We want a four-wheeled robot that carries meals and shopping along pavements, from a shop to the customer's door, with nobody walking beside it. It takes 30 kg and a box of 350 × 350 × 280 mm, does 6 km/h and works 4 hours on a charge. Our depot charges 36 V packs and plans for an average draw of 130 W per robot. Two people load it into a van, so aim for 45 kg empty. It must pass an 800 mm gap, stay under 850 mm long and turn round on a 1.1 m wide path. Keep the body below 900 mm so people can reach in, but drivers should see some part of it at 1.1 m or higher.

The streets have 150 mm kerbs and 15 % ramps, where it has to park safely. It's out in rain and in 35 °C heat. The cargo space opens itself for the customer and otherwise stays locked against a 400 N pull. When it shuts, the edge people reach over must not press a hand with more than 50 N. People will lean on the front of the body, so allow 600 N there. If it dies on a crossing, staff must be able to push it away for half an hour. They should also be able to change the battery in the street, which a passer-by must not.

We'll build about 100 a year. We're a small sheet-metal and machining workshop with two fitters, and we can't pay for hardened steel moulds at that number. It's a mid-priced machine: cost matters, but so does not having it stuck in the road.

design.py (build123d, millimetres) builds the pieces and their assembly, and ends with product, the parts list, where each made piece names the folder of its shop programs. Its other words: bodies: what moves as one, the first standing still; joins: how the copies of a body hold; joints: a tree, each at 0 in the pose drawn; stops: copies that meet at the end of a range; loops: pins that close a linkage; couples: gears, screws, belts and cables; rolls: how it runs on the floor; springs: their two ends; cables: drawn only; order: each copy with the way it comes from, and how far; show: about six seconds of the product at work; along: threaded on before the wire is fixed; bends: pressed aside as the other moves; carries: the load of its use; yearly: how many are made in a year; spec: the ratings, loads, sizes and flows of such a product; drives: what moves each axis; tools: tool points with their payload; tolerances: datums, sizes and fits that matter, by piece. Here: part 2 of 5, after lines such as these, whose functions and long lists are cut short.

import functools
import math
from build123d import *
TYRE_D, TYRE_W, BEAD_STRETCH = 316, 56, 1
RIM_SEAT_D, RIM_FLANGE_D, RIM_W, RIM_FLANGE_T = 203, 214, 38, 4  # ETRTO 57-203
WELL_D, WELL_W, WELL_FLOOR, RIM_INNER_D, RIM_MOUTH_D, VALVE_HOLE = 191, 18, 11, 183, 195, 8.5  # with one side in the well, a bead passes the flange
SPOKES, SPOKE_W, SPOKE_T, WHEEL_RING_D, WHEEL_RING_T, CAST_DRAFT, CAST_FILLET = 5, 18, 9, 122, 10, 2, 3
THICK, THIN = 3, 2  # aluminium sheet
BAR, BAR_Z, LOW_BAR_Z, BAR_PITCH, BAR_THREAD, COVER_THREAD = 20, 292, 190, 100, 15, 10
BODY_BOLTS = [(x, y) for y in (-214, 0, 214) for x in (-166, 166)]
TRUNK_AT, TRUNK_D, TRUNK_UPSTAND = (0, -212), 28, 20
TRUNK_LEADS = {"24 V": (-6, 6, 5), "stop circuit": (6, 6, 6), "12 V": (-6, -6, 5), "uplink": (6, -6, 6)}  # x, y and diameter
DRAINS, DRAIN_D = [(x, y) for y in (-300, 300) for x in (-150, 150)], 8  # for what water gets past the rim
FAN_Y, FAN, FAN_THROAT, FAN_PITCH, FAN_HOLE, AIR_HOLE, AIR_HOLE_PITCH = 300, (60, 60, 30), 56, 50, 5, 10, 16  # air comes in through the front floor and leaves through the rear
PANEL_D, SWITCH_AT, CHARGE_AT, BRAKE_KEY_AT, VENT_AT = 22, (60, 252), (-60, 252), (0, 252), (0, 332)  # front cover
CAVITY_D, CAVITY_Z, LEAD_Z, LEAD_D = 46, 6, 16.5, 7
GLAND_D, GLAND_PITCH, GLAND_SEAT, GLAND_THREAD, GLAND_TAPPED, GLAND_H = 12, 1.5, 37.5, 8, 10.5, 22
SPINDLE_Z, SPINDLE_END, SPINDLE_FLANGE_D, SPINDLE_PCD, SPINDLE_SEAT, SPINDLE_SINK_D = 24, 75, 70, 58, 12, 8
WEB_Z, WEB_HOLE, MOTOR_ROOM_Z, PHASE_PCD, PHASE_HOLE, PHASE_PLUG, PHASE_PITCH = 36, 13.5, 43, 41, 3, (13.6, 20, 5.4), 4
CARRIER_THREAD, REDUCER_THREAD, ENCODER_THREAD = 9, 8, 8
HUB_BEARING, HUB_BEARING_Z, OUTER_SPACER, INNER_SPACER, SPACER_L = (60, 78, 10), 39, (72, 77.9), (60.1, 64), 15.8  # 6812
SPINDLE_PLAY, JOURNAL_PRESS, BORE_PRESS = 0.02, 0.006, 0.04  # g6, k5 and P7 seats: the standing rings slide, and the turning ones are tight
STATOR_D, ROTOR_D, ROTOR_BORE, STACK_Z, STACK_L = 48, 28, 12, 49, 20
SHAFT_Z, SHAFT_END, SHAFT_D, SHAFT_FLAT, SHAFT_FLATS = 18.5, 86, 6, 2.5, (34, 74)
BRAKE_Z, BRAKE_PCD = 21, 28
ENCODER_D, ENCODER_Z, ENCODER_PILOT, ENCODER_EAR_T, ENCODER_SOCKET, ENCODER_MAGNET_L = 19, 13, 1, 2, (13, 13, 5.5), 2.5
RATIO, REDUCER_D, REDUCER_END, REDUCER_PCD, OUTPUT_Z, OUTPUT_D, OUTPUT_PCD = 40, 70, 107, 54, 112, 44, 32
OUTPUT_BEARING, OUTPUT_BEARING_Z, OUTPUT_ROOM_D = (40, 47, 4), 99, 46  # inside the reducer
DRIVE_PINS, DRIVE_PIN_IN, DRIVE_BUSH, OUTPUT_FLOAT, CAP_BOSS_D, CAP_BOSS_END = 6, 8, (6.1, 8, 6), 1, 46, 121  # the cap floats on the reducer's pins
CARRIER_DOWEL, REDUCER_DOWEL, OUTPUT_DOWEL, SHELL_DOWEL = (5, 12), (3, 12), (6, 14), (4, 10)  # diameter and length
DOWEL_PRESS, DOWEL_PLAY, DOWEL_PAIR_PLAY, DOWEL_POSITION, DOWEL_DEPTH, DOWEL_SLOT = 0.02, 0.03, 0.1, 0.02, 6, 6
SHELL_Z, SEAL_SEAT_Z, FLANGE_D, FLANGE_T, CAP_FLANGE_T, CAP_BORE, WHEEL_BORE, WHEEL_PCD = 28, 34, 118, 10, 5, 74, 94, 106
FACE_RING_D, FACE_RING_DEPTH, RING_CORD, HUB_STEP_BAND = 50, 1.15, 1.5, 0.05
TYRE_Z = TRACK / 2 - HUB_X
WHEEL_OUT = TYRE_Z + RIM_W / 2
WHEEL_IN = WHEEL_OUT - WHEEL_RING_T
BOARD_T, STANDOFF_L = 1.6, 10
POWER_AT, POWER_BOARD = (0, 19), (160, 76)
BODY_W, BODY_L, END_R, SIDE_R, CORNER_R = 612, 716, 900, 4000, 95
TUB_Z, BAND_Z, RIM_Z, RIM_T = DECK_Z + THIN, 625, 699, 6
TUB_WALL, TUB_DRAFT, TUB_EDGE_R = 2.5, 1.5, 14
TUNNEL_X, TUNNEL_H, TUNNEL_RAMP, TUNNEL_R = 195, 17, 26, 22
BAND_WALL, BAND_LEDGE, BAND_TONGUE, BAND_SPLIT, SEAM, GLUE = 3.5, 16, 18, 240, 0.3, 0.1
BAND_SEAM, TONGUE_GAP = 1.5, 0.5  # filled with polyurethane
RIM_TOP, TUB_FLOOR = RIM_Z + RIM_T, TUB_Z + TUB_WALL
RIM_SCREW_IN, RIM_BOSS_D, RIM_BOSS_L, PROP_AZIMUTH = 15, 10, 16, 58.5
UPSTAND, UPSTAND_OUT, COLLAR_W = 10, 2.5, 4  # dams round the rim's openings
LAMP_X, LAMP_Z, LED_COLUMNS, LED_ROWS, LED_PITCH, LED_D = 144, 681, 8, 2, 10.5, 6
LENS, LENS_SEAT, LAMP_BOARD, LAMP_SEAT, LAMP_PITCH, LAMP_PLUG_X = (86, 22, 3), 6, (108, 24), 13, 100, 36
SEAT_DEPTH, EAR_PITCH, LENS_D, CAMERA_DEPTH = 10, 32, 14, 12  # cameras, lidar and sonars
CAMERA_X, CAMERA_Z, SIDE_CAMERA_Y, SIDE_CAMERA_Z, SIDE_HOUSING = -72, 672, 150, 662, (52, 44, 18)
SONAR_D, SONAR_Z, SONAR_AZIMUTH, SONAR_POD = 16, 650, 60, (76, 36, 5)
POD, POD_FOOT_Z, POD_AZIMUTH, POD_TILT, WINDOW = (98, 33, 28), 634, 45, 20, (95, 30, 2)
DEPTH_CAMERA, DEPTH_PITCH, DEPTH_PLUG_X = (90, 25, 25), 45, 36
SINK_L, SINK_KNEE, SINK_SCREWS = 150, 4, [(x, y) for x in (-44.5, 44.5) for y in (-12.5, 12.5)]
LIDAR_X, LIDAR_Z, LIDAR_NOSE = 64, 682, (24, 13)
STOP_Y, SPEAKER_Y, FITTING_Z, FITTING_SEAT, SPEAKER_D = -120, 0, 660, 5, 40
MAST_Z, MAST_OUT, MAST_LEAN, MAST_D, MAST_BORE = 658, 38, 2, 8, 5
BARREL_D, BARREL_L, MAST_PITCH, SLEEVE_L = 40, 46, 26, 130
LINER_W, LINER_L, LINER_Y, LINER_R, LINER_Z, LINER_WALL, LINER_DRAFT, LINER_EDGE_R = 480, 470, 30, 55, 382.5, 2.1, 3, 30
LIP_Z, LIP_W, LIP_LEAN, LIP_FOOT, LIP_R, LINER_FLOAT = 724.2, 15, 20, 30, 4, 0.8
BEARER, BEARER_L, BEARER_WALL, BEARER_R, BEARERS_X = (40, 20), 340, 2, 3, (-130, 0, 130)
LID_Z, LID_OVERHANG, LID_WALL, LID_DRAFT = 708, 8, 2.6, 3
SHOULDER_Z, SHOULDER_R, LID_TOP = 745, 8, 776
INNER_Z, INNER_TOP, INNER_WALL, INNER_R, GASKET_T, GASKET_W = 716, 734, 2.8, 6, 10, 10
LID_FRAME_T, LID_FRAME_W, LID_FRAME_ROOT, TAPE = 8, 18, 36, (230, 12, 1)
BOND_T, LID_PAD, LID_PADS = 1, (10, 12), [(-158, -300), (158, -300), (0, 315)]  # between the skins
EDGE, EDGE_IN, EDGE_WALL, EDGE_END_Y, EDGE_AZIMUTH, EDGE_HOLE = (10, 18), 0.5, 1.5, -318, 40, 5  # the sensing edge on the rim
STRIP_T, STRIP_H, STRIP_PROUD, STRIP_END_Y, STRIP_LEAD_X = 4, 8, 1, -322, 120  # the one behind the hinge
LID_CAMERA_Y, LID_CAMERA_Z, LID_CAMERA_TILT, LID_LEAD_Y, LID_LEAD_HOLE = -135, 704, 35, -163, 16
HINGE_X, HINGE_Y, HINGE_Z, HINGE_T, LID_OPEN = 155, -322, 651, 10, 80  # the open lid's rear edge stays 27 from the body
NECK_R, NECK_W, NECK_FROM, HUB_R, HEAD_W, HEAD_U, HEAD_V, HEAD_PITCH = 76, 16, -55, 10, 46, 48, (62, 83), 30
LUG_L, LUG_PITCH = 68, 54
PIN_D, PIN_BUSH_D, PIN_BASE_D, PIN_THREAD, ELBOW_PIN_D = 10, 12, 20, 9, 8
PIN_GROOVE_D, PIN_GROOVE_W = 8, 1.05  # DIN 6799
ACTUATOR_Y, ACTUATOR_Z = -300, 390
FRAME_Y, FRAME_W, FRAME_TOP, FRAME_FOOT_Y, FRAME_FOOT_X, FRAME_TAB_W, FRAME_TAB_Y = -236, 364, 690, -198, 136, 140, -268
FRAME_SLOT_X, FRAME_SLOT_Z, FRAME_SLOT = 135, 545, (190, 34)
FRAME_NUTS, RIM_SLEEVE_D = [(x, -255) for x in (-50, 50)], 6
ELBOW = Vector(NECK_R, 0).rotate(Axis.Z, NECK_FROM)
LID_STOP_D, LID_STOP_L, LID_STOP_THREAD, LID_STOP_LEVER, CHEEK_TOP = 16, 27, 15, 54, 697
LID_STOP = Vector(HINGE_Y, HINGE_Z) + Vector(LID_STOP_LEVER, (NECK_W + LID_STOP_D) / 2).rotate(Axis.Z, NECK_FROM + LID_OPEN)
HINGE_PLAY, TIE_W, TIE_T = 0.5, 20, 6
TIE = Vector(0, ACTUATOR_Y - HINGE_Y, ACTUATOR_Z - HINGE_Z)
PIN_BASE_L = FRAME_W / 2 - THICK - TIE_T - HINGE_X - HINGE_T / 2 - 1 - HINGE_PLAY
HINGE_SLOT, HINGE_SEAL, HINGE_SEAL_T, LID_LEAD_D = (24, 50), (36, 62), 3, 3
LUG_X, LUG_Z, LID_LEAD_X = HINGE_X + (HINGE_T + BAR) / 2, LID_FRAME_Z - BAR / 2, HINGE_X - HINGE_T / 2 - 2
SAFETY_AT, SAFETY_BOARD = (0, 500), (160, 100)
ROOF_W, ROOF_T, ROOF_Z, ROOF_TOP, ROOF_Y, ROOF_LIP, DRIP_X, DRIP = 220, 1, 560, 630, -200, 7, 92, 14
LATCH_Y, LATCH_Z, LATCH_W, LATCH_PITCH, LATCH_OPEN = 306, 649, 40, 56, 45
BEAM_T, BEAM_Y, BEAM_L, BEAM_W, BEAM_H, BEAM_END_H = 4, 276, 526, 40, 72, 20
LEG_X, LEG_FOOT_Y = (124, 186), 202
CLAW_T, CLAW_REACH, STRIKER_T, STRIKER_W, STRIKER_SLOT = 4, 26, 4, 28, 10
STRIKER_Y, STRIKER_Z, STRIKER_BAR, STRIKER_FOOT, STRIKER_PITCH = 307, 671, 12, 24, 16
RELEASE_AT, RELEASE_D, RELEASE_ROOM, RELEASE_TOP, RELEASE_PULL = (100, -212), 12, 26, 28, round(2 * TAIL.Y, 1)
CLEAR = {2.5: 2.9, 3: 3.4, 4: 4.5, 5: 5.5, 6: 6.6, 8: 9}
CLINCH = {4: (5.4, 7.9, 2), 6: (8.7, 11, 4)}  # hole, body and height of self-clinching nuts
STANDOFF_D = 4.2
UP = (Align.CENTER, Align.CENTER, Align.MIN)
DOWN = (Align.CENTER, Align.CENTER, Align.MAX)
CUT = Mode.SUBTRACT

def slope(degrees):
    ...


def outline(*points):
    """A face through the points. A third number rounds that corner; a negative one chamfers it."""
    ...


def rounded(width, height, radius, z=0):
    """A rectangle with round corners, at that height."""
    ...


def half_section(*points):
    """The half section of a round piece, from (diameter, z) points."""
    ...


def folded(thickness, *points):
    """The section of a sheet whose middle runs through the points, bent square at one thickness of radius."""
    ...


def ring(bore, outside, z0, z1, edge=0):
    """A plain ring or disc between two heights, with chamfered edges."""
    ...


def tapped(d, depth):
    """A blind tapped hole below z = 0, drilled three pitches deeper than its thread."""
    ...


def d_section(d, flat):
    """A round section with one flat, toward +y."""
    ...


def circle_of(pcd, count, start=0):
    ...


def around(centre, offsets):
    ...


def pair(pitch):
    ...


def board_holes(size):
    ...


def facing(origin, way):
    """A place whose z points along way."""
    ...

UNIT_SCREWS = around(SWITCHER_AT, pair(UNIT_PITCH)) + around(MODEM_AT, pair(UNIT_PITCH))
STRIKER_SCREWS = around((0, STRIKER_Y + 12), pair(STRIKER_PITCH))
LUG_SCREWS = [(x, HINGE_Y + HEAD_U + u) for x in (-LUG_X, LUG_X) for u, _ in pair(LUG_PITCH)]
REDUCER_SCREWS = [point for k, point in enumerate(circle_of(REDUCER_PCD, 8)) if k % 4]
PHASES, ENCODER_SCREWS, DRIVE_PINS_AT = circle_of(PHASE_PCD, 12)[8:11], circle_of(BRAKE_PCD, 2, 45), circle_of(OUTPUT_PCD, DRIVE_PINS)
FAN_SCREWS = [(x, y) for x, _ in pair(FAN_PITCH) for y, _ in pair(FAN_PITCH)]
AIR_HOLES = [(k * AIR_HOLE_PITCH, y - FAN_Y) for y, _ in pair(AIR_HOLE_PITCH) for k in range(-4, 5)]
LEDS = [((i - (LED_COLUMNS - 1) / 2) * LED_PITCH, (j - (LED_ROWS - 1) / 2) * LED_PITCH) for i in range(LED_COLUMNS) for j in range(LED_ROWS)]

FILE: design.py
def make_motor_stator():
    with BuildPart() as stator:
        add(ring(ROTOR_D + 0.8, STATOR_D, STACK_Z, STACK_Z + STACK_L, 0.3))
        with Locations((0, 0, STACK_Z + STACK_L / 2)):
            with PolarLocations(18.5, 12):
                Box(6.5, 7.4, STACK_L + 8)
    return stator.part


def make_motor_rotor():
    with BuildPart() as rotor:
        add(ring(ROTOR_BORE, ROTOR_D - 4, STACK_Z - 1, STACK_Z + STACK_L + 1, 0.5))
        add(ring(ROTOR_D - 4.5, ROTOR_D, STACK_Z, STACK_Z + STACK_L))
    return rotor.part


def make_reducer_case():
    """Its foot is relieved, and keeps only the inner ring of the hub's bearing."""
    with BuildPart() as case:
        add(ring(14.2, REDUCER_D, SPINDLE_END + 1.5, REDUCER_END, 0.3))
        add(ring(14.2, HUB_BEARING[0] + 4, SPINDLE_END, SPINDLE_END + 2))
        add(ring(30, STATOR_D, SPINDLE_END - 1.5, SPINDLE_END + 1, 0.3))
        add(ring(0, OUTPUT_ROOM_D, OUTPUT_BEARING_Z - 1, REDUCER_END), mode=CUT)
        add(ring(0, OUTPUT_BEARING[1], OUTPUT_BEARING_Z, OUTPUT_BEARING_Z + OUTPUT_BEARING[2]), mode=CUT)
        with Locations(*[(x, y, REDUCER_END) for x, y in REDUCER_SCREWS]):
            CounterBoreHole(CLEAR[3] / 2, 3, 4)
        with Locations(*[(x, y, SPINDLE_END) for x, y in pair(REDUCER_PCD)]):
            Cylinder((REDUCER_DOWEL[0] + DOWEL_PAIR_PLAY) / 2, DOWEL_DEPTH + 1, align=UP, mode=CUT)
    return case.part


def make_reducer_input():
    with BuildPart() as sun:
        add(ring(0, 14, SHAFT_FLATS[1] + 0.5, OUTPUT_BEARING_Z - 0.4))
        extrude(Plane.XY.offset(SHAFT_FLATS[1]) * d_section(SHAFT_D, SHAFT_FLAT + 0.02), SHAFT_END - SHAFT_FLATS[1] + 1, mode=CUT)
    return sun.part


def make_reducer_output():
    with BuildPart() as flange:
        add(ring(0, OUTPUT_BEARING[0], OUTPUT_BEARING_Z, OUTPUT_Z))
        add(ring(0, OUTPUT_D, OUTPUT_BEARING_Z + OUTPUT_BEARING[2] + 0.5, OUTPUT_Z, 0.3))
        with Locations(*[(x, y, OUTPUT_Z) for x, y in DRIVE_PINS_AT]):
            Cylinder((OUTPUT_DOWEL[0] - DOWEL_PRESS) / 2, DRIVE_PIN_IN, align=DOWN, mode=CUT)
    return flange.part


def output_balls(play=0):
    bore, outside, width = OUTPUT_BEARING
    with BuildPart(mode=Mode.PRIVATE) as balls:
        with Locations((0, 0, OUTPUT_BEARING_Z + width / 2)):
            Torus((bore + outside) / 4, width / 4 + play)
    return balls.part


def make_reducer_bearing_inner():
    bore, outside, width = OUTPUT_BEARING
    with BuildPart() as race:
        add(ring(bore, (bore + outside) / 2 - 0.5, OUTPUT_BEARING_Z, OUTPUT_BEARING_Z + width))
        add(output_balls())
    return race.part


def make_reducer_bearing_outer():
    bore, outside, width = OUTPUT_BEARING
    with BuildPart() as race:
        add(ring((bore + outside) / 2 + 0.5, outside, OUTPUT_BEARING_Z, OUTPUT_BEARING_Z + width))
        add(output_balls(0.05), mode=CUT)
    return race.part


def make_drive_bush():
    bore, outside, length = DRIVE_BUSH
    return ring(bore, outside + BORE_PRESS, 0, length, 0.3)


def make_brake_body():
    with BuildPart() as brake:
        add(ring(12.2, 36, BRAKE_Z, WEB_Z, 0.5))
        add(ring(0, ENCODER_D + 0.04, BRAKE_Z, BRAKE_Z + ENCODER_PILOT + 0.5), mode=CUT)
        with Locations(*pair(BRAKE_PCD)):
            Hole(CLEAR[3] / 2)
        with Locations(*[(x, y, BRAKE_Z) for x, y in ENCODER_SCREWS]):
            Cylinder(1.25, ENCODER_THREAD, align=UP, mode=CUT)
    return brake.part


def make_brake_hub():
    """Stands between the end of the shaft's flat and a clip."""
    with BuildPart() as hub:
        add(ring(0, 12, BRAKE_Z, SHAFT_FLATS[0]))
        extrude(d_section(SHAFT_D, SHAFT_FLAT + 0.02), WEB_Z, mode=CUT)
    return hub.part


def make_encoder():
    """A cup on the brake's back. The lead's eight thin cores plug into its socket, which passes the brake's pair on."""
    floor = SHAFT_Z - ENCODER_MAGNET_L - 1
    with BuildPart() as encoder:
        add(ring(0, ENCODER_D, ENCODER_Z, BRAKE_Z + ENCODER_PILOT, 0.3))
        with BuildSketch(Plane.XY.offset(BRAKE_Z)):
            SlotCenterToCenter(BRAKE_PCD, 6, rotation=45)
            with Locations(*ENCODER_SCREWS):
                Circle(CLEAR[2.5] / 2, mode=CUT)
        extrude(amount=-ENCODER_EAR_T)
        with Locations((0, 0, BRAKE_Z - 1)):
            Box(*ENCODER_SOCKET, align=(Align.CENTER, Align.MIN, Align.MAX))
        add(ring(0, 13, floor, WEB_Z), mode=CUT)
    return encoder.part


def make_encoder_magnet():
    return ring(0, SHAFT_D, SHAFT_Z - ENCODER_MAGNET_L, SHAFT_Z, 0.2)


def make_phase_plug():
    """Both halves, mated: one on the stator's wires and one on the lead's three thick cores."""
    width, length, height = PHASE_PLUG
    with BuildPart() as plug:
        extrude(Plane.XZ * Pos(0, ENCODER_Z - height / 2) * rounded(width, height, 2), length / 2, both=True)
    return plug.part


def make_lead_gland():
    """Its dome nut squeezes a seal on the lead and grips it; an O-ring lies under its hexagon."""
    with BuildPart() as gland:
        add(ring(0, GLAND_D, -GLAND_THREAD, 6, 0.5))
        with BuildSketch():
            RegularPolygon(7.5, 6, major_radius=False)
        extrude(amount=3.5)
        revolve(half_section((0, 5.5), (16.8, 5.5, -0.5), (16.8, GLAND_H, 4), (0, GLAND_H)), Axis.Z)
        Hole(LEAD_D / 2)
    return gland.part


def make_inner_ring(bore, outside, width):
    return ring(bore, bore + 0.325 * (outside - bore), 0, width, 0.3)


def make_outer_ring(bore, outside, width):
    return ring(bore + 0.325 * (outside - bore) + 0.04, outside, 0, width, 0.3)


def make_hub_seal():
    bore, top = HUB_BEARING[1], SEAL_SEAT_Z - 5
    with BuildPart() as seal:
        revolve(half_section((SPINDLE_FLANGE_D, top), (SPINDLE_FLANGE_D + 1.5, top), (SPINDLE_FLANGE_D + 3, SEAL_SEAT_Z - 1.5), (bore - 3, SEAL_SEAT_Z - 1.5), (bore - 3, top),
                             (bore, top), (bore, SEAL_SEAT_Z, -0.4), (SPINDLE_FLANGE_D + 1.5, SEAL_SEAT_Z), (SPINDLE_FLANGE_D, top + 1.5)), Axis.Z)
    return seal.part


def make_o_ring(bore):
    with BuildPart() as o_ring:
        Torus((bore + RING_CORD) / 2, RING_CORD / 2)
    return o_ring.part


def make_trunk_grommet():
    """Grips each lead, and stands well above any water on the tub's floor."""
    with BuildPart() as grommet:
        revolve(half_section((0, -TUB_WALL - THIN), (TRUNK_D, -TUB_WALL - THIN), (TRUNK_D, 0), (TRUNK_D + 8, 0), (TRUNK_D + 8, 3), (TRUNK_D, 5), (TRUNK_D, TRUNK_UPSTAND, 1), (0, TRUNK_UPSTAND)), Axis.Z)
        for x, y, d in TRUNK_LEADS.values():
            with Locations((x, y)):
                Hole(d / 2)
    return grommet.part


def make_dowel(d, length):
    return ring(0, d, 0, length, d / 10)


def wheel_windows(z):
    """The openings between the spokes at that station, with their draft."""
    draft = (WHEEL_OUT - z) * slope(CAST_DRAFT)
    with BuildSketch(Plane.XY.offset(z)) as windows:
        Circle(RIM_INNER_D / 2 - 1 + draft)
        Circle(WHEEL_RING_D / 2 + 1 - draft, mode=CUT)
        with PolarLocations(RIM_INNER_D / 4, SPOKES, 90):
            Rectangle(RIM_INNER_D / 2 + 10, SPOKE_W - 2 * draft, mode=CUT)
        fillet(windows.vertices(), 8 + draft)
    return windows.sketch.faces().sort_by(lambda face: math.atan2(face.center().Y, face.center().X))


def wheel_inside(stock=0):
    """The cast face inside the rim as (diameter, z), from the spokes to the mouth."""
    inner, web, knee = WHEEL_OUT - RIM_W, WHEEL_OUT - SPOKE_T, TYRE_Z - WELL_FLOOR / 2 - 2.5
    draft, step = lambda height: 2 * height * slope(CAST_DRAFT), (WELL_W - WELL_FLOOR) / 2
    return [(RIM_INNER_D, web, CAST_FILLET), (RIM_INNER_D + draft(web - knee), knee, CAST_FILLET), (RIM_MOUTH_D, knee - step, CAST_FILLET),
            (RIM_MOUTH_D + draft(knee - step - inner + stock), inner - stock)]


VALVE = facing((0, -WELL_D / 2, TYRE_Z), (0, 1, 0))  # on the well's floor, with z toward the axle and y outward


def make_wheel():
    inner, web = WHEEL_OUT - RIM_W, WHEEL_OUT - SPOKE_T
    well = [(RIM_SEAT_D, TYRE_Z - WELL_W / 2), (WELL_D, TYRE_Z - WELL_FLOOR / 2), (WELL_D, TYRE_Z + WELL_FLOOR / 2), (RIM_SEAT_D, TYRE_Z + WELL_W / 2)]
    with BuildPart() as wheel:
        revolve(half_section((WHEEL_BORE, WHEEL_OUT, -0.5), (WHEEL_BORE, WHEEL_IN, -0.8), (WHEEL_RING_D - 2, WHEEL_IN), (WHEEL_RING_D, web), *wheel_inside(),
                             (RIM_FLANGE_D, inner, -1), (RIM_FLANGE_D, inner + RIM_FLANGE_T), (RIM_SEAT_D, inner + RIM_FLANGE_T), *well, (RIM_SEAT_D, WHEEL_OUT - RIM_FLANGE_T),
                             (RIM_FLANGE_D, WHEEL_OUT - RIM_FLANGE_T), (RIM_FLANGE_D, WHEEL_OUT, -1)), Axis.Z)
        for low, high in zip(wheel_windows(web - CAST_FILLET), wheel_windows(WHEEL_OUT)):
            loft([low, high], ruled=True, mode=CUT)
        with Locations(*circle_of(WHEEL_PCD, SPOKES, 90)):
            Hole(CLEAR[5] / 2)
        with Locations(VALVE):
            Cylinder(VALVE_HOLE / 2, WELL_W, mode=CUT)
    return wheel.part


def make_tyre_valve():
    with BuildPart() as valve:
        add(ring(0, VALVE_HOLE, 0, 7))
        add(ring(0, 7.7, 6, 20, 1))
        with Locations(facing((0, 0, 15), (0, 1, 0))):
            add(ring(0, 7.7, 0, 18, 0.5))
    return valve.part


def make_tyre():
    bead = RIM_W / 2 - RIM_FLANGE_T
    with BuildPart() as tyre:
        half = [(RIM_SEAT_D - BEAD_STRETCH, bead, -0.8), (RIM_FLANGE_D + 1, bead), (RIM_FLANGE_D + 1, RIM_W / 2 + 1), (TYRE_D - 70, TYRE_W / 2, 25), (TYRE_D - 14, TYRE_W / 2 - 1, 16)]
        revolve(half_section(*[(d, TYRE_Z + z, *r) for d, z, *r in half], (TYRE_D + 1.6, TYRE_Z, 24), *[(d, TYRE_Z - z, *r) for d, z, *r in reversed(half)]), Axis.Z)
    return tyre.part


# ---------------------------------------------------------------- tub, band, rim and liner

END_C, SIDE_C = Vector(0, BODY_L / 2 - END_R), Vector(BODY_W / 2 - SIDE_R, 0)


def corner_centre():
    """The centre from which the corner's arc touches both the end's and the side's."""
    span = SIDE_C - END_C
    along = ((END_R - CORNER_R) ** 2 - (SIDE_R - CORNER_R) ** 2 + span.length ** 2) / (2 * span.length)
    return END_C + span.normalized() * along + span.normalized().rotate(Axis.Z, -90) * math.sqrt((END_R - CORNER_R) ** 2 - along ** 2)


CORNER_C = corner_centre()


def plan(grow, z=0, shrink=0):
    """The body's outline from above, grown all round and then scaled down by a share."""
    a, b = (CORNER_C + (CORNER_C - centre).normalized() * (CORNER_R + grow) for centre in (END_C, SIDE_C))
    mid = CORNER_C + ((a + b) / 2 - CORNER_C).normalized() * (CORNER_R + grow)
    end, side = Vector(0, BODY_L / 2 + grow), Vector(BODY_W / 2 + grow, 0)
    half = [(a.X, a.Y), (end.X, end.Y), (-a.X, a.Y), (-mid.X, mid.Y), (-b.X, b.Y), (-side.X, side.Y), (-b.X, -b.Y), (-mid.X, -mid.Y)]
    points = [(way * x * (1 - shrink), way * y * (1 - shrink), z) for way in (1, -1) for x, y in half]
    return Face(Wire([Edge.make_three_point_arc(points[k], points[k + 1], points[(k + 2) % 16]) for k in range(0, 16, 2)]))


def on_end(end, x, z):
    """A place on the band's rear (-1) or front (1) face, with z outward."""
    way = Vector(x, end * math.sqrt(END_R ** 2 - x ** 2)) / END_R
    return facing(END_C * end + way * END_R + Vector(0, 0, z), way)


def on_side(side, y, z):
    way = Vector(side * math.sqrt(SIDE_R ** 2 - y ** 2), y) / SIDE_R
    return facing(SIDE_C * side + way * SIDE_R + Vector(0, 0, z), way)


def on_corner(side, end, azimuth, z):
    way = Vector(side * math.sin(math.radians(azimuth)), end * math.cos(math.radians(azimuth)))
    return facing(Vector(side * CORNER_C.X, end * CORNER_C.Y, z) + way * CORNER_R, way)


def inward(depth):
    return Pos(0, 0, -depth)


BEHIND = Rot(0, 180, 0)  # turns a screw or board to face the inside
LAMPS = {end: [on_end(end, side * LAMP_X, LAMP_Z) * Rot(0, 0, 0 if side * end > 0 else 180) for side in (-1, 1)] for end in (-1, 1)}
END_CAMERAS = {end: on_end(end, CAMERA_X, CAMERA_Z) * Rot(0, 0, 90) for end in (-1, 1)}
SIDE_HOUSINGS = {side: on_side(side, SIDE_CAMERA_Y, SIDE_CAMERA_Z) for side in (-1, 1)}
REAR_SONARS = [on_corner(side, -1, SONAR_AZIMUTH, SONAR_Z) for side in (-1, 1)]
FRONT_SONARS = [on_end(1, side * LAMP_X, SONAR_Z) for side in (-1, 1)]
POD_SEATS = [on_corner(-1, 1, POD_AZIMUTH, POD_FOOT_Z) * inward(1), on_end(1, 0, POD_FOOT_Z) * inward(-1), on_corner(1, 1, POD_AZIMUTH, POD_FOOT_Z) * inward(1)]
PODS = [seat * Rot(POD_TILT, 0, 0) * Pos(0, POD[1] / 2) for seat in POD_SEATS]  # they see the ground from 0.55 m
DEPTH_TURNS = (0, 0, 180)
LIDAR, STOP, SPEAKER, MAST_BASE = on_end(1, LIDAR_X, LIDAR_Z), on_side(1, STOP_Y, FITTING_Z), on_side(1, SPEAKER_Y, FITTING_Z), on_side(-1, 0, MAST_Z)
RIM_BOSSES = [*[on_end(end, x, 0) for end in (-1, 1) for x in (-222, 0, 222)], *[on_side(side, y, 0) for side in (-1, 1) for y in (-205, 60, 215)],
              *[on_corner(side, 1, PROP_AZIMUTH, 0) for side in (-1, 1)]]
RIM_SCREWS = [tuple((place * inward(RIM_SCREW_IN)).position)[:2] for place in RIM_BOSSES]
EDGE_LEAD = tuple((on_corner(1, -1, EDGE_AZIMUTH, 0) * inward(EDGE_IN + EDGE[0] - EDGE_HOLE / 2)).position)[:2]


def tub_plan(inset, z):
    return plan(-inset - (BAND_Z - z) * slope(TUB_DRAFT), z)


@functools.cache
def tub_body(inset, top=BAND_Z):
    """The solid tub, raised over the wheels."""
    low, high = TUB_Z + inset, TUB_Z + TUNNEL_H + inset
    foot = TUNNEL_X - inset * math.tan(math.atan2(TUNNEL_H, TUNNEL_RAMP) / 2)
    half = [(foot, low, TUNNEL_R - inset), (foot + TUNNEL_RAMP, high, TUNNEL_R + inset), (BODY_W, high, 0), (BODY_W, top + 5, 0)]
    with BuildPart() as body:
        loft([tub_plan(inset, TUB_Z - 5), tub_plan(inset, top)], ruled=True)
        extrude(Plane.XZ * outline(*half, *[(-x, z, r) for x, z, r in reversed(half)]), BODY_L, both=True, mode=Mode.INTERSECT)
        fillet([e for e in body.edges() if e.bounding_box().max.Z < high + 1 and (abs(e.center().Y) > 100 or abs(e.center().X) > BODY_W / 2 - 30)], TUB_EDGE_R - inset)
    return body.part


TUB_HOLE = 10  # room for the plastic to grow round its bolts


def tub_mouth():
    """Routed upright from the outside's size, whatever the formed wall's thickness, to take the band's tongue."""
    return plan(-TUB_WALL, BAND_Z - BAND_TONGUE - 1)


def make_tub():
    with BuildPart() as tub:
        add(tub_body(0, BAND_Z - GLUE))
        add(tub_body(TUB_WALL, BAND_Z + 1), mode=CUT)
        extrude(tub_mouth(), BAND_TONGUE + 1, dir=(0, 0, 1), mode=CUT)
        with BuildSketch(Plane.XY.offset(TUB_Z)):
            with Locations(*BODY_BOLTS):
                Circle(TUB_HOLE / 2)
            with Locations(TRUNK_AT):
                Circle(TRUNK_D / 2)
            with Locations(*DRAINS):
                Circle(DRAIN_D / 2)
            with Locations(*AIR_HOLES):
                Circle(AIR_HOLE / 2)
            with Locations((0, FAN_Y)):
                Circle(FAN_THROAT / 2)
                with Locations(*FAN_SCREWS):
                    Circle(FAN_HOLE / 2)
            with Locations(RELEASE_AT):
                Circle(RELEASE_ROOM / 2)
        extrude(amount=TUB_WALL, mode=CUT)
    return tub.part


@functools.cache
def band_ring():
    """The band all round, with its tongue into the tub and its ledge and bosses for the rim."""
    tongue, inside, tip = TUB_WALL + TONGUE_GAP, TUB_WALL + TONGUE_GAP + 3, BAND_Z - BAND_TONGUE
    with BuildPart() as band:
        extrude(plan(0, BAND_Z), RIM_Z - BAND_Z, dir=(0, 0, 1))
        loft([plan(-tongue - 1, tip), plan(-tongue, tip + 3), plan(-tongue, BAND_Z)], ruled=True)
        loft([plan(-inside, tip), plan(-inside, BAND_Z + 3), plan(-BAND_WALL, BAND_Z + 6), plan(-BAND_WALL, RIM_Z - 3)], ruled=True, mode=CUT)
        extrude(plan(-BAND_LEDGE, RIM_Z), 4, dir=(0, 0, -1), mode=CUT)
        with BuildSketch(Plane.XY.offset(RIM_Z)):
            for place, screw in zip(RIM_BOSSES, RIM_SCREWS):
                root = (place * inward(RIM_BOSS_D / 2 + 1)).position
                SlotCenterPoint((root + Vector(screw)) / 2, screw, RIM_BOSS_D)
        extrude(amount=-RIM_BOSS_L)
        with Locations(*[(x, y, RIM_Z) for x, y in RIM_SCREWS]):
            Hole(1.55, 13)
        with Locations((*EDGE_LEAD, RIM_Z)):
            Hole(EDGE_HOLE / 2, 4)
    return band.part


def band_end(end):
    """What the rear and front segments share: two lamp seats and a camera seat."""
    with BuildPart() as band:
        add(band_ring())
        split(bisect_by=Plane((0, end * (BAND_SPLIT + BAND_SEAM / 2), 0), z_dir=(0, end, 0)))
        with Locations(*[place * inward(3) for place in LAMPS[end]]):
            Box(LAMP_BOARD[0], LAMP_BOARD[1], LENS_SEAT - 3, align=DOWN)
            with Locations(*pair(LAMP_PITCH)):
                Cylinder(4, LAMP_SEAT - 3, align=DOWN)
                with Locations((0, 0, -1)):
                    Cylinder(1.15, LAMP_SEAT, align=DOWN, mode=CUT)
            with Locations(*LEDS):
                Cylinder(LED_D / 2 + 0.2, 10, mode=CUT)
        with Locations(END_CAMERAS[end] * inward(2)):
            Box(EAR_PITCH + 8, 22, SEAT_DEPTH - 2, align=DOWN)
            Cylinder(LENS_D / 2 + 0.2, 2 * SEAT_DEPTH, mode=CUT)
            with Locations(*pair(EAR_PITCH)):
                Cylinder(1.15, SEAT_DEPTH, align=DOWN, mode=CUT)
    return band.part


def make_rear_band():
    with BuildPart() as band:
        add(band_end(-1))
        with Locations(*[place * inward(2) for place in REAR_SONARS]):
            Cylinder(12, SEAT_DEPTH - SONAR_POD[2] - 2, align=DOWN)
            Cylinder(SONAR_D / 2 + 0.1, 2 * SEAT_DEPTH, mode=CUT)
    return band.part


def make_front_band():
    with BuildPart() as band:
        add(band_end(1))
        with Locations(*[place * inward(2) for place in FRONT_SONARS]):
            Cylinder(12, SEAT_DEPTH - 2, align=DOWN)
            Cylinder(SONAR_D / 2 + 0.1, 2 * SEAT_DEPTH, mode=CUT)
        with Locations(LIDAR * inward(2)):
            Box(EAR_PITCH + 8, 20, SEAT_DEPTH - 2, align=DOWN)
            Box(LIDAR_NOSE[0] + 0.4, LIDAR_NOSE[1] + 0.4, 2 * SEAT_DEPTH, mode=CUT)
            with Locations(*pair(EAR_PITCH)):
                Cylinder(1.15, SEAT_DEPTH, align=DOWN, mode=CUT)
        extrude(POD_SEATS[1] * Pos(0, POD[1] / 2 + 2) * rounded(POD[0] + 10, POD[1] + 10, 6, -BAND_WALL - 0.5), 3 - SEAT_DEPTH)
        for place in PODS:
            extrude(place * rounded(POD[0] + 3 * SEAM, POD[1] + 2 * GLUE, 5, 3), -POD[2] - 10, mode=CUT)
    return band.part


def band_side(side):
    with BuildPart() as band:
        add(band_ring())
        with Locations((side * BODY_W / 2, 0, RIM_Z)):
            Box(100, 2 * BAND_SPLIT - BAND_SEAM, 200, mode=Mode.INTERSECT)
        with Locations(SIDE_HOUSINGS[side]):
            Box(EAR_PITCH + 10, 26, 2 * BAND_WALL + 2, mode=CUT)
    return band.part


def make_left_band():
    with BuildPart() as band:
        add(band_side(-1))
        with Locations(MAST_BASE * inward(2)):
            Cylinder(BARREL_D / 2 + 4, FITTING_SEAT - 2, align=DOWN)
            Cylinder(4, 2 * FITTING_SEAT, mode=CUT)
            with Locations(*pair(MAST_PITCH)):
                Cylinder(2.1, 2 * FITTING_SEAT, mode=CUT)
    return band.part


def make_right_band():
    with BuildPart() as band:
        add(band_side(1))
        with Locations(STOP * inward(2)):
            Cylinder(17, FITTING_SEAT - 2, align=DOWN)
            Cylinder(PANEL_D / 2 + 0.2, 2 * FITTING_SEAT, mode=CUT)
        with Locations(SPEAKER * inward(2)):
            Cylinder(SPEAKER_D / 2 + 3, FITTING_SEAT + 2, align=DOWN)
            with Locations((0, 0, 2 - FITTING_SEAT)):
                Cylinder(SPEAKER_D / 2 + GLUE, FITTING_SEAT, align=DOWN, mode=CUT)
            with Locations((0, 0), *circle_of(13, 6), *circle_of(26, 12)):
                Cylinder(1.5, 2 * FITTING_SEAT, mode=CUT)
    return band.part


def make_sonar_pod():
    """The blister on each rear corner of the band."""
    width, height, proud = SONAR_POD
    with BuildPart() as pod:
        loft([rounded(width, height, 10, -9), rounded(width - 12, height - 8, 7, proud + 1)])
        with Locations(facing((0, 0, -CORNER_R), (0, 1, 0)) * Rot(0, 0, 90)):
            Cylinder(CORNER_R + proud, 2 * height, mode=Mode.INTERSECT)
            Cylinder(CORNER_R, 2 * height, mode=CUT)
        Hole(SONAR_D / 2 + 0.1)
    return pod.part


def make_side_camera_housing():
    width, height, proud = SIDE_HOUSING
    with BuildPart() as housing:
        loft([rounded(width, height, 8), rounded(width - 4, height - 4, 8, proud)])
        fillet(housing.edges().group_by(Axis.Z)[-1], 3)
        Box(EAR_PITCH + 10, 26, proud - SEAT_DEPTH, align=UP, mode=CUT)
        Hole(LENS_D / 2 + 0.2)
        with Locations(*pair(EAR_PITCH)):
            Cylinder(1.15, proud - 2, align=UP, mode=CUT)
    return housing.part


def make_camera_pod():
    """A sleeve with the window at its front; the camera goes in from behind, on its heat sink."""
    with BuildPart() as pod:
        extrude(rounded(POD[0], POD[1], 5), -POD[2])
        extrude(rounded(WINDOW[0] + 0.3, WINDOW[1] + 0.3, 4), -WINDOW[2], mode=CUT)
        with BuildSketch():
            SlotOverall(DEPTH_CAMERA[0] + 1.5, DEPTH_CAMERA[1] + 1.5)
        extrude(amount=-POD[2], mode=CUT)
        with Locations(*[(x, y, -POD[2]) for x, y in SINK_SCREWS]):
            Cylinder(1.15, 10, align=UP, mode=CUT)
    return pod.part

def make_camera_sink():
    """Carries a depth camera, and hangs plumb in the fan's air to lose its 3 W, at about 3 K/W. The leaf that holds the camera lies under z = 0."""
    knee = Vector(-POD[1] / 2 - SINK_KNEE, 0)
    down = Vector(-1, 0).rotate(Axis.Z, -POD_TILT)
    back, set_off = down.rotate(Axis.Z, 90) * THIN, THIN * slope(POD_TILT / 2)
    with BuildPart() as sink:
        section = outline((POD[1] / 2, 0), (knee.X, 0, THIN), tuple(knee + down * SINK_L)[:2], tuple(knee + down * SINK_L + back)[:2], (knee.X - set_off, -THIN, 2 * THIN), (POD[1] / 2, -THIN))
        extrude(Plane.YZ * section, POD[0] / 2, both=True)
        fillet(sink.edges().filter_by(Axis.Z).group_by(Axis.Y)[-1], 5)
        with Locations(*pair(DEPTH_PITCH)):
            Hole(CLEAR[3] / 2, THIN)
        with Locations(*SINK_SCREWS):
            Hole(1.6, THIN)
        with Locations(*pair(2 * DEPTH_PLUG_X)):
            Hole(6, THIN)
    return sink.part


def make_camera_window():
    with BuildPart() as window:
        extrude(rounded(WINDOW[0], WINDOW[1], 4), WINDOW[2])
    return window.part


def make_lamp_lens():
    """A plate of light pipes, one for each LED."""
    with BuildPart() as lens:
        extrude(rounded(LENS[0], LENS[1], 3), -LENS[2])
        with Locations(*LEDS):
            Cylinder(LED_D / 2, LENS_SEAT, align=UP)
    return lens.part


def bare_board(size, holes):
    with BuildPart() as board:
        extrude(rounded(*size, 2), BOARD_T)
        with Locations(*holes):
            Hole(1.6)
    return board.part


def make_lamp_board():
    return bare_board(LAMP_BOARD, pair(LAMP_PITCH))


def make_power_board():
    return bare_board(POWER_BOARD, board_holes(POWER_BOARD))


def make_safety_board():
    return bare_board(SAFETY_BOARD, board_holes(SAFETY_BOARD))


def liner_plan(grow, z):
    return Pos(0, LINER_Y) * rounded(LINER_W + 2 * grow, LINER_L + 2 * grow, LINER_R + grow, z)


def hinge_slots(z):
    return [Pos(side * HINGE_X, HINGE_Y + HEAD_U) * rounded(*HINGE_SLOT, 4, z) for side in (-1, 1)]


def make_hinge_seal():
    """Shuts the rim's slot round the arm's neck, which always passes at the same place, and round its lead. It is slit to go on."""
    low, high = RIM_TOP - HINGE_Z, RIM_TOP + HINGE_SEAL_T - HINGE_Z
    span = lambda r, width: (math.sqrt((r - width / 2) ** 2 - high ** 2) - HEAD_U, math.sqrt((r + width / 2) ** 2 - low ** 2) - HEAD_U)
    (near, far), (lead_near, lead_far), half, lead = span(NECK_R, NECK_W), span(NECK_R, LID_LEAD_D), HINGE_T / 2 + 0.1, HINGE_X - LID_LEAD_X + LID_LEAD_D / 2
    with BuildPart() as seal:
        with BuildSketch():
            RectangleRounded(*HINGE_SEAL, 5)
            add(outline((-half, near), (half, near), (half, lead_near), (lead, lead_near), (lead, lead_far), (half, lead_far), (half, far), (-half, far)), mode=CUT)
            Rectangle(HINGE_SEAL[0], 0.4, align=(Align.MAX, Align.CENTER), mode=CUT)
        extrude(amount=HINGE_SEAL_T / 2, both=True)
    return seal.part


def striker_slot(grow, z):
    return Pos(0, STRIKER_Y) * rounded(STRIKER_W + 4 + 2 * grow, STRIKER_SLOT + 4 + 2 * grow, 3 + grow, z)


def make_top_rim():
    with BuildPart() as rim:
        extrude(plan(0, RIM_Z), RIM_T, dir=(0, 0, 1))
        extrude([liner_plan(1.5, RIM_Z), *hinge_slots(RIM_Z), striker_slot(0, RIM_Z)], RIM_T, mode=CUT)
        with Locations((*EDGE_LEAD, RIM_TOP)):
            Hole(EDGE_HOLE / 2, RIM_T)
        with Locations(*[(x, y, RIM_TOP) for x, y in RIM_SCREWS]):
            Hole(CLEAR[5] / 2, RIM_T)
        with Locations(*[(x, y, RIM_TOP) for x, y in FRAME_NUTS]):
            Hole(RIM_SLEEVE_D / 2 + 0.2, RIM_T)
        with Locations(*[(x, y, RIM_TOP) for x, y in around((0, LATCH_Y), pair(LATCH_PITCH))]):
            Hole(CLEAR[5] / 2, RIM_T)
    return rim.part


def make_rim_upstand():
    """A strip, butt-glued at the rear. It stands free under the liner's lip, and keeps the rain that lies on the rim out of the opening."""
    with BuildPart() as upstand:
        extrude(liner_plan(UPSTAND_OUT + UPSTAND, 0), UPSTAND)
        extrude(liner_plan(UPSTAND_OUT, 0), UPSTAND, mode=CUT)
    return upstand.part


def make_striker_collar():
    """Closed-cell EPDM, which does the same round the striker's slot."""
    with BuildPart() as collar:
        extrude(striker_slot(COLLAR_W, 0), UPSTAND)
        extrude(striker_slot(0, 0), UPSTAND, mode=CUT)
    return collar.part


def make_board_roof():
    """Sheds drips past the safety board and its plugs."""
    back = FRAME_Y + THICK + ROOF_T / 2
    with BuildPart() as roof:
        extrude(Plane.YZ * folded(ROOF_T, (back, ROOF_TOP), (back, ROOF_Z), (ROOF_Y, ROOF_Z), (ROOF_Y, ROOF_Z - ROOF_LIP)), ROOF_W / 2, both=True)
        with Locations(*[facing((x, FRAME_Y + THICK, z), (0, -1, 0)) for x, z in UNIT_SCREWS]):
            Hole(CLEAR[4] / 2, ROOF_T)
    return roof.part


@functools.cache
def liner_body(inset, top=LIP_Z + 10):
    """The solid between the liner's skin and a level above it. inset 0 is the lower, hidden skin."""
    crest, foot = LIP_Z - LINER_WALL + inset, RIM_TOP + LINER_FLOAT + inset
    wall = lambda z: liner_plan(-inset - (LIP_Z - z) * slope(LINER_DRAFT), z)
    skirt = lambda z: liner_plan(LIP_W - (LINER_WALL - inset) / math.cos(math.radians(LIP_LEAN)) + (LIP_Z - z) * slope(LIP_LEAN), z)
    with BuildPart() as body:
        extrude(liner_plan(LIP_FOOT + 20, foot), top - foot)
        loft([skirt(foot), skirt(crest)], ruled=True, mode=CUT)
        loft([wall(LINER_Z + inset), wall(crest)], ruled=True)
        levels = body.edges().filter_by(Plane.XY).group_by(Axis.Z)
        fillet(levels[2], LIP_R - LINER_WALL + inset)
        fillet([e for e in body.edges() if e.distance_to(skirt(foot)) < 0.01 and e.bounding_box().size.Z < 0.01], LIP_R + 1 - inset)
        fillet(body.edges().group_by(Axis.Z)[0], LINER_EDGE_R - inset)
    return body.part


def make_liner():
    """The cargo bin, with a raised lip for the lid's gasket."""
    with BuildPart() as liner:
        extrude(liner_plan(LIP_FOOT, LINER_Z - 1), LIP_Z - LINER_Z + 2)
        add(liner_body(0), mode=Mode.INTERSECT)
        add(liner_body(LINER_WALL), mode=CUT)
    return liner.part


def make_liner_bearer():
    """Takes the cargo's weight from the liner's floor down to the deck."""
    with BuildPart() as bearer:
        with BuildSketch(Plane.XZ):
            RectangleRounded(*BEARER, BEARER_R)
            offset(amount=-BEARER_WALL, mode=CUT)
        extrude(amount=BEARER_L / 2, both=True)
    return bearer.part


def make_bolt_sleeve():
    """Carries a body bolt's clamp past the tub's plastic."""
    return ring(CLEAR[6], TUB_HOLE - 1.5, 0, TUB_WALL)


# ---------------------------------------------------------------- lid

def lid_plan(inset, z):
    return plan(LID_OVERHANG - inset - (z - LID_Z) * slope(LID_DRAFT), z)


@functools.cache
def lid_body(inset, bottom=LID_Z):
    """The solid lid: a drafted skirt, a rounded shoulder and a crown that flattens toward the middle."""
    edge = LID_OVERHANG - (SHOULDER_Z - LID_Z) * slope(LID_DRAFT)
    half = BODY_W / 2 + edge

    def contour(run):
        fall = 1 - run / half
        parallel = run * fall ** 4
        return plan(edge - parallel, LID_TOP - inset - (LID_TOP - SHOULDER_Z) * (fall ** 2 + fall ** 5) / 2, (run - parallel) / (half - parallel)).outer_wire()

    crown = Solid.make_loft([contour(run) for run in range(-12, 300, 22)]).faces().sort_by(Axis.Z)
    below = Solid.extrude(crown[0], (0, 0, -60)).faces().sort_by(Axis.Z)
    with BuildPart() as body:
        loft([lid_plan(inset, bottom), lid_plan(inset, LID_TOP + 5)], ruled=True)
        add(Solid(Shell([*crown[1:], *below[:-1]])).fix(), mode=Mode.INTERSECT)
        fillet([e for e in body.edges() if e.bounding_box().min.Z > LID_Z + 20 and e.bounding_box().max.Z < SHOULDER_Z + 5], SHOULDER_R - inset)
    return body.part


def make_lid():
    with BuildPart() as lid:
        add(lid_body(0))
        add(lid_body(LID_WALL, LID_Z - 1), mode=CUT)
    return lid.part


@functools.cache
def inner_skin_body(inset, bottom=INNER_Z):
    with BuildPart() as body:
        loft([lid_plan(LID_WALL + BOND_T + inset, z) for z in (bottom, INNER_TOP - inset)], ruled=True)
        fillet(body.edges().group_by(Axis.Z)[-1], INNER_R - inset)
    return body.part


def skirt_lining(thickness, low, high):
    """A band of that thickness on the inside of the lid's skirt."""
    with BuildPart() as lining:
        loft([lid_plan(LID_WALL, z) for z in (low, high)], ruled=True)
        loft([lid_plan(LID_WALL + thickness, z) for z in (low, high)], ruled=True, mode=CUT)
    return lining.part


def make_lid_bond():
    """A bead of polyurethane, which takes up what the two skins stray; three pads on the frame set the outer one's height."""
    return skirt_lining(BOND_T, INNER_Z, INNER_TOP - INNER_R)


def make_lid_pad():
    with BuildPart() as pad:
        revolve(half_section((0, 0), (LID_PAD[0], 0), (0.84 * LID_PAD[0], -LID_PAD[1]), (0, -LID_PAD[1])), Axis.Z)
    return pad.part


def edge_profile(inset):
    """The solid of the sensing edge or, a wall's thickness in, of its chamber."""
    width, height = EDGE[0] - 2 * inset, EDGE[1] - 2 * inset
    with BuildPart() as profile:
        extrude(plan(-EDGE_IN - inset, inset), height, dir=(0, 0, 1))
        extrude(plan(-EDGE_IN - inset - width, inset), height, dir=(0, 0, 1), mode=CUT)
        fillet(profile.edges().group_by(Axis.Z)[-1], width / 2 - 1)
        split(bisect_by=Plane((0, EDGE_END_Y, 0), z_dir=(0, 1, 0)))
    return profile.part


def make_sensing_edge():
    """Stands on the rim along both sides and the front, just inside the lid's skirt. A finger across the rim lies on its crown, 18 above
    anything hard, and presses it square on to its foot: it switches after 2 mm, and gives 8 more while the lid stops."""
    with BuildPart() as edge:
        add(edge_profile(0))
        add(edge_profile(EDGE_WALL), mode=CUT)
    return edge.part


def make_hinge_edge():
    """Lines the skirt behind the hinge's axis, which moves slowly and toward the body as the lid shuts, and so presses the strip on its face."""
    with BuildPart() as strip:
        add(skirt_lining(STRIP_T, LID_Z - STRIP_PROUD, LID_Z - STRIP_PROUD + STRIP_H))
        split(bisect_by=Plane((0, STRIP_END_Y, 0), z_dir=(0, -1, 0)))
    return strip.part


def lid_lead_hole(z):
    return Pos(0, LID_LEAD_Y) * rounded(LID_LEAD_HOLE, LID_LEAD_HOLE, 6, z)


def inner_skin_windows(z):
    """For the hinge arms, the striker and the camera's lead."""
    arms = [Pos(side * HINGE_X, HINGE_Y + HEAD_U) * rounded(2 * (BAR + HINGE_T), LUG_L + 6, 4, z) for side in (-1, 1)]
    return [*arms, Pos(0, LATCH_Y + STRIKER_FOOT / 2) * rounded(STRIKER_W + 4, STRIKER_FOOT + 6, 4, z), lid_lead_hole(z)]


def make_lid_inner_skin():
    with BuildPart() as skin:
        add(inner_skin_body(0))
        add(inner_skin_body(INNER_WALL, INNER_Z - 1), mode=CUT)
        extrude(inner_skin_windows(INNER_TOP), -2 * INNER_WALL, mode=CUT)
    return skin.part


LID_FRAME_BACK = HINGE_Y + HEAD_U - LUG_L / 2
LID_FRAME_SIDE, LID_FRAME_NOSE = Vector(LUG_X + BAR / 2, LID_FRAME_BACK + LUG_L), Vector(LID_FRAME_W, LATCH_Y + STRIKER_FOOT + 2)


def make_frame_tape():
    """Lets the plastic skin grow and shrink on the metal frame."""
    with BuildPart() as tape:
        Box(*TAPE, align=UP)
    return tape.part


def make_lid_frame():
    """A triangle that ties both hinge arms to the striker."""
    back, side, pad, nose = LID_FRAME_BACK, LID_FRAME_SIDE.X, LID_FRAME_SIDE.Y, LID_FRAME_NOSE.Y
    with BuildPart() as frame:
        extrude(outline((-side, back, 5), (side, back, 5), (side, pad, 20), (LID_FRAME_W, nose, 8), (-LID_FRAME_W, nose, 8), (-side, pad, 20)), LID_FRAME_T)
        inside = side - LID_FRAME_ROOT
        extrude(outline((-inside, back + LID_FRAME_W, 8), (inside, back + LID_FRAME_W, 8), (0, nose, 8)), LID_FRAME_T, mode=CUT)
        with Locations(*LUG_SCREWS):
            Hole(3)
        with Locations(*STRIKER_SCREWS):
            Hole(2)
    return frame.part


def make_hinge_lug():
    """Hangs under the lid's frame. An arm's head is screwed to its side, so the open lid comes off whole."""
    with BuildPart() as lug:
        Box(BAR, LUG_L, BAR)
        with Locations(*[(0, y) for y, _ in pair(LUG_PITCH)]):
            Hole(CLEAR[6] / 2)
        with Locations(*[facing((0, y, 0), (1, 0, 0)) for y, _ in pair(HEAD_PITCH)]):
            Hole(3)
    return lug.part


def make_lid_gasket():
    """Soft semi-closed EPDM foam of 4 kPa, drawn free; the liner's lip presses it by 30 %, with 75 N."""
    middle = (LIP_W - LINER_WALL) / 2
    with BuildPart() as gasket:
        extrude(liner_plan(middle + GASKET_W / 2, 0), -GASKET_T)
        extrude(liner_plan(middle - GASKET_W / 2, 0), -GASKET_T, mode=CUT)
    return gasket.part


LID_CAMERA = facing((0, LID_CAMERA_Y, LID_CAMERA_Z), Vector(0, 1, 0).rotate(Axis.X, -LID_CAMERA_TILT))


def make_lid_camera_housing():
    """The camera goes in from the front, and its ears are screwed to the face."""
    top, face = INNER_TOP - INNER_WALL, LID_CAMERA * inward(SEAT_DEPTH + 2)
    low, high = ((face * Pos(0, up)).position for up in (-17, 17))
    side = [(LID_CAMERA_Y - 50, top), (LID_CAMERA_Y - 46, low.Z + 14, 6), (low.Y, low.Z, 3), (high.Y, high.Z, 3), (high.Y + 3, top)]
    with BuildPart() as housing:
        extrude(Plane.YZ * outline(*side), EAR_PITCH / 2 + 7, both=True)
        with Locations(face):
            Box(25, 23, 26, align=DOWN, mode=CUT)
            with Locations(*pair(EAR_PITCH)):
                Hole(1.15, 9)
        extrude(lid_lead_hole(top), -12, mode=CUT)
    return housing.part


def hinge_arm_outline():
    """A gooseneck, from the hinge axis with u and v as x and y."""
    inner, outer, back, front = NECK_R - NECK_W / 2, NECK_R + NECK_W / 2, HEAD_U - HEAD_W / 2, HEAD_U + HEAD_W / 2
    with BuildSketch() as side:
        Circle(outer)
        Circle(inner, mode=CUT)
        add(outline((0, 0), tuple(ELBOW * 3)[:2], (2 * outer, HEAD_V[1]), (back + 5, HEAD_V[1]), (back + 5, HEAD_V[0] - 5)), mode=Mode.INTERSECT)
        add(outline((back, HEAD_V[0], 2), (front, HEAD_V[0], 3), (front, HEAD_V[1], 3), (back, HEAD_V[1], 3)))
        with Locations(ELBOW / 2):
            SlotCenterToCenter(NECK_R, NECK_W, rotation=NECK_FROM)
        Circle(HUB_R)
        for corner in (Vector(inner, NECK_W / 2).rotate(Axis.Z, NECK_FROM), Vector(math.sqrt(outer ** 2 - HEAD_V[0] ** 2), HEAD_V[0])):
            fillet(side.vertices().sort_by_distance(corner)[0], 2)
    return side.sketch


HEAD_HOLES = around((HEAD_U, LUG_Z - HINGE_Z), pair(HEAD_PITCH))


def make_hinge_arm():
    with BuildPart() as arm:
        extrude(hinge_arm_outline(), HINGE_T / 2, both=True)
        Hole(PIN_BUSH_D / 2)
        with Locations(ELBOW):
            Hole(ELBOW_PIN_D / 2)
        with Locations(*HEAD_HOLES):
            Hole(CLEAR[6] / 2)
    return arm.part


PIN_CLIP_Z = PIN_BASE_L + HINGE_T + 1 + 2 * HINGE_PLAY


def make_hinge_pin():
    journal = PIN_D - 0.03
    with BuildPart() as pin:
        revolve(half_section((0, 0), (PIN_BASE_D, 0, -0.5), (PIN_BASE_D, PIN_BASE_L, -0.5), (journal, PIN_BASE_L), (journal, PIN_CLIP_Z), (PIN_GROOVE_D, PIN_CLIP_Z),
                             (PIN_GROOVE_D, PIN_CLIP_Z + PIN_GROOVE_W), (journal, PIN_CLIP_Z + PIN_GROOVE_W), (journal, PIN_CLIP_Z + 3.5, -0.5), (0, PIN_CLIP_Z + 3.5)), Axis.Z)
        with Locations(BEHIND):
            add(tapped(6, PIN_THREAD), mode=CUT)
    return pin.part


def make_lid_stop():
    """The arm of the open lid rests against it."""
    with BuildPart() as stop:
        add(ring(0, LID_STOP_D, -LID_STOP_L, 0))
        add(tapped(6, LID_STOP_THREAD), mode=CUT)
    return stop.part


def make_tie_bar():
    """Takes the actuator's push from its foot's pin straight to the hinge's."""
    with BuildPart() as bar:
        with BuildSketch():
            SlotCenterToCenter(TIE.length, TIE_W)
            with Locations(*pair(TIE.length)):
                Circle(CLEAR[6] / 2, mode=CUT)
        extrude(amount=TIE_T)
    return bar.part


def make_hinge_frame():
    """Carries the lid's hinges and the body's electrics."""
    web, side, foot = FRAME_Y + THICK / 2, (FRAME_W - THICK) / 2, TUB_FLOOR + THICK / 2
    low, high, inner = ACTUATOR_Z - 15, FRAME_TOP, FRAME_W / 2 - 2 * THICK
    waist, ear = FRAME_Y - 36, HINGE_Y - HUB_R
    cheek = outline((FRAME_Y + THICK, low), (FRAME_Y + THICK, high), (FRAME_Y - 8, high, 8), (FRAME_Y - 20, CHEEK_TOP, 12), (LID_STOP.X - 8, CHEEK_TOP, 12), (ear, HINGE_Z + 8, 8),
                    (ear, HINGE_Z - 10, 8), (waist, HINGE_Z - 70, 20), (waist, ACTUATOR_Z + 50, 20), (ACTUATOR_Y - 14, ACTUATOR_Z + 12, 10), (ACTUATOR_Y - 14, low, 10))
    with BuildPart() as frame:
        extrude(Plane.XY.offset(low) * folded(THICK, (-side, ear), (-side, web), (side, web), (side, ear)), CHEEK_TOP - low)
        extrude(Plane.YZ * cheek, FRAME_W, both=True, mode=Mode.INTERSECT)
        extrude(Plane.YZ * folded(THICK, (web, high - 5), (web, RIM_Z - THICK / 2), (FRAME_TAB_Y, RIM_Z - THICK / 2)), FRAME_TAB_W / 2, both=True)
        for x in (-inner, FRAME_FOOT_X):
            extrude(Plane.YZ.offset(x) * folded(THICK, (web, low + 5), (web, foot), (FRAME_FOOT_Y, foot)), inner - FRAME_FOOT_X)
        with BuildSketch(Plane.XZ.offset(-FRAME_Y - THICK)):
            with Locations((0, low)):
                RectangleRounded(2 * FRAME_FOOT_X, 90, 20)
            with Locations((-FRAME_SLOT_X, FRAME_SLOT_Z), (FRAME_SLOT_X, FRAME_SLOT_Z)):
                SlotOverall(*FRAME_SLOT, rotation=90)
            with Locations(*around(SAFETY_AT, board_holes(SAFETY_BOARD))):
                Circle(STANDOFF_D / 2)
            with Locations(*UNIT_SCREWS):
                Circle(CLEAR[4] / 2)
        extrude(amount=THICK, mode=CUT)
        with Locations(facing((0, HINGE_Y, HINGE_Z), (1, 0, 0)), facing((0, LID_STOP.X, LID_STOP.Y), (1, 0, 0))):
            Hole(CLEAR[6] / 2)
        with Locations(facing((FRAME_W / 2, ACTUATOR_Y, ACTUATOR_Z), (1, 0, 0))):
            Hole(CLEAR[6] / 2, THICK)
        with Locations(*[(x, y, TUB_FLOOR + THICK) for x, y in BODY_BOLTS[:2]]):
            Hole(CLEAR[6] / 2, THICK)
        with Locations(*[(x, y, RIM_Z) for x, y in FRAME_NUTS]):
            Hole(CLINCH[4][0] / 2, THICK)
    return frame.part


ELBOW_AT, ACTUATOR_AT = Vector(HINGE_X, HINGE_Y + ELBOW.X, HINGE_Z + ELBOW.Y), Vector(HINGE_X, ACTUATOR_Y, ACTUATOR_Z)
ACTUATOR_L = (ELBOW_AT - ACTUATOR_AT).length
ACTUATOR_STROKE = round((ELBOW.rotate(Axis.Z, LID_OPEN) - Vector(ACTUATOR_Y - HINGE_Y, ACTUATOR_Z - HINGE_Z)).length - ACTUATOR_L, 2)
FORK = HINGE_T / 2 + 4.5


def make_actuator_case():
    """Its z runs from the foot's eye to the rod's; the motor stands inboard of the tube."""
    with BuildPart() as case:
        with Locations(facing((0.5, 0, 0), (1, 0, 0))):
            Cylinder(10, HINGE_T + 1)
        with Locations((0.5, 0, 0)):
            Box(HINGE_T + 1, 20, 14, align=UP)
        extrude(Pos(-20, 0) * rounded(72, 38, 16, 14), 26)
        add(ring(0, 28, 39, ACTUATOR_L - 32, 1))
        with Locations((-36, 0, 0)):
            add(ring(0, 34, 39, 112, 1))
        add(ring(0, 20.1, 18, ACTUATOR_L), mode=CUT)
        with Locations(facing((0, 0, 0), (1, 0, 0))):
            Hole(PIN_D / 2 + 0.02)
    return case.part


def make_actuator_rod():
    with BuildPart() as rod:
        add(ring(0, 20, 20, ACTUATOR_L - 28))
        extrude(Plane.YZ * outline((-8, ACTUATOR_L - 29), (8, ACTUATOR_L - 29), (8, ACTUATOR_L + 8, 8), (-8, ACTUATOR_L + 8, 8)), FORK, both=True)
        with Locations((0, 0, ACTUATOR_L - 24)):
            Box(HINGE_T + 0.6, 20, 40, align=UP, mode=CUT)
        with Locations(facing((0, 0, ACTUATOR_L), (1, 0, 0))):
            Hole(ELBOW_PIN_D / 2)
    return rod.part


def make_clevis_pin():
    shank, groove = ELBOW_PIN_D - 0.06, FORK + 0.3
    with BuildPart() as pin:
        revolve(half_section((0, -FORK - 2), (12, -FORK - 2, -0.5), (12, -FORK), (shank, -FORK), (shank, groove), (6, groove), (6, groove + 0.75), (shank, groove + 0.75),
                             (shank, groove + 2.5, -0.5), (0, groove + 2.5)), Axis.Z)
    return pin.part


def make_e_clip(groove, outside, thickness):
    with BuildPart() as clip:
        add(ring(groove, outside, 0, thickness))
        extrude(outline((0, -0.42 * groove), (outside, -0.6 * groove), (outside, 0.6 * groove), (0, 0.42 * groove)), thickness, mode=CUT)
    return clip.part


# ---------------------------------------------------------------- latch

def make_latch_beam():
    """A portal that props the front of the body. Its legs stand over the chassis's walls, under the two front body bolts, and take
    a lean on the rim and a pull on the latch past the tub's floor; the band hangs from the rim at its two ends."""
    web, top, foot, half = BEAM_Y + BEAM_T / 2, RIM_Z - BEAM_T / 2, TUB_FLOOR + BEAM_T / 2, BEAM_L / 2
    (inner, outer), knee, low = LEG_X, TUB_FLOOR + 3 * BEAM_T, RIM_Z - BEAM_H
    with BuildPart() as beam:
        extrude(Plane.YZ * folded(BEAM_T, (web, knee), (web, top), (BEAM_Y + BEAM_W, top)), half, both=True)
        side = [(half, RIM_Z + 1), (half, RIM_Z - BEAM_END_H, 5), (half - 22, RIM_Z - BEAM_END_H - 4, 10), (half - 32, low, 10), (outer, low - 50, 30), (outer, knee), (inner, knee), (inner, low, 30)]
        extrude(Plane.XZ * outline(*side, *[(-x, *rest) for x, *rest in reversed(side)]), BODY_L, both=True, mode=Mode.INTERSECT)
        flange = [(half, BEAM_Y), (half, BEAM_Y + 10), (half - 48, BEAM_Y + BEAM_W - 6), (half - 70, BEAM_Y + BEAM_W)]
        extrude(outline(*flange, *[(-x, y) for x, y in reversed(flange)]), RIM_Z, mode=Mode.INTERSECT)
        for x in (-outer, inner):
            extrude(Plane.YZ.offset(x) * folded(BEAM_T, (web, knee + 5), (web, foot), (LEG_FOOT_Y, foot)), outer - inner)
        extrude(Pos(0, STRIKER_Y + 6) * rounded(STRIKER_W + 4, STRIKER_SLOT + 24, 3, RIM_Z), -BEAM_T, mode=CUT)
        with BuildSketch(Plane.XZ.offset(-BEAM_Y)):
            with Locations((0, LATCH_Z + 21)):
                SlotOverall(36, CLAW_T + 5, rotation=90)
        extrude(amount=-BEAM_T, mode=CUT)
        with Locations(*[(x, LATCH_Y, RIM_Z) for x, _ in pair(LATCH_PITCH)]):
            Hole(CLEAR[5] / 2, BEAM_T)
        with Locations(*[(x, y, TUB_FLOOR + BEAM_T) for x, y in BODY_BOLTS[4:]]):
            Hole(CLEAR[6] / 2, BEAM_T)
    return beam.part


CORD_X = -CLAW_T / 2 - 0.8
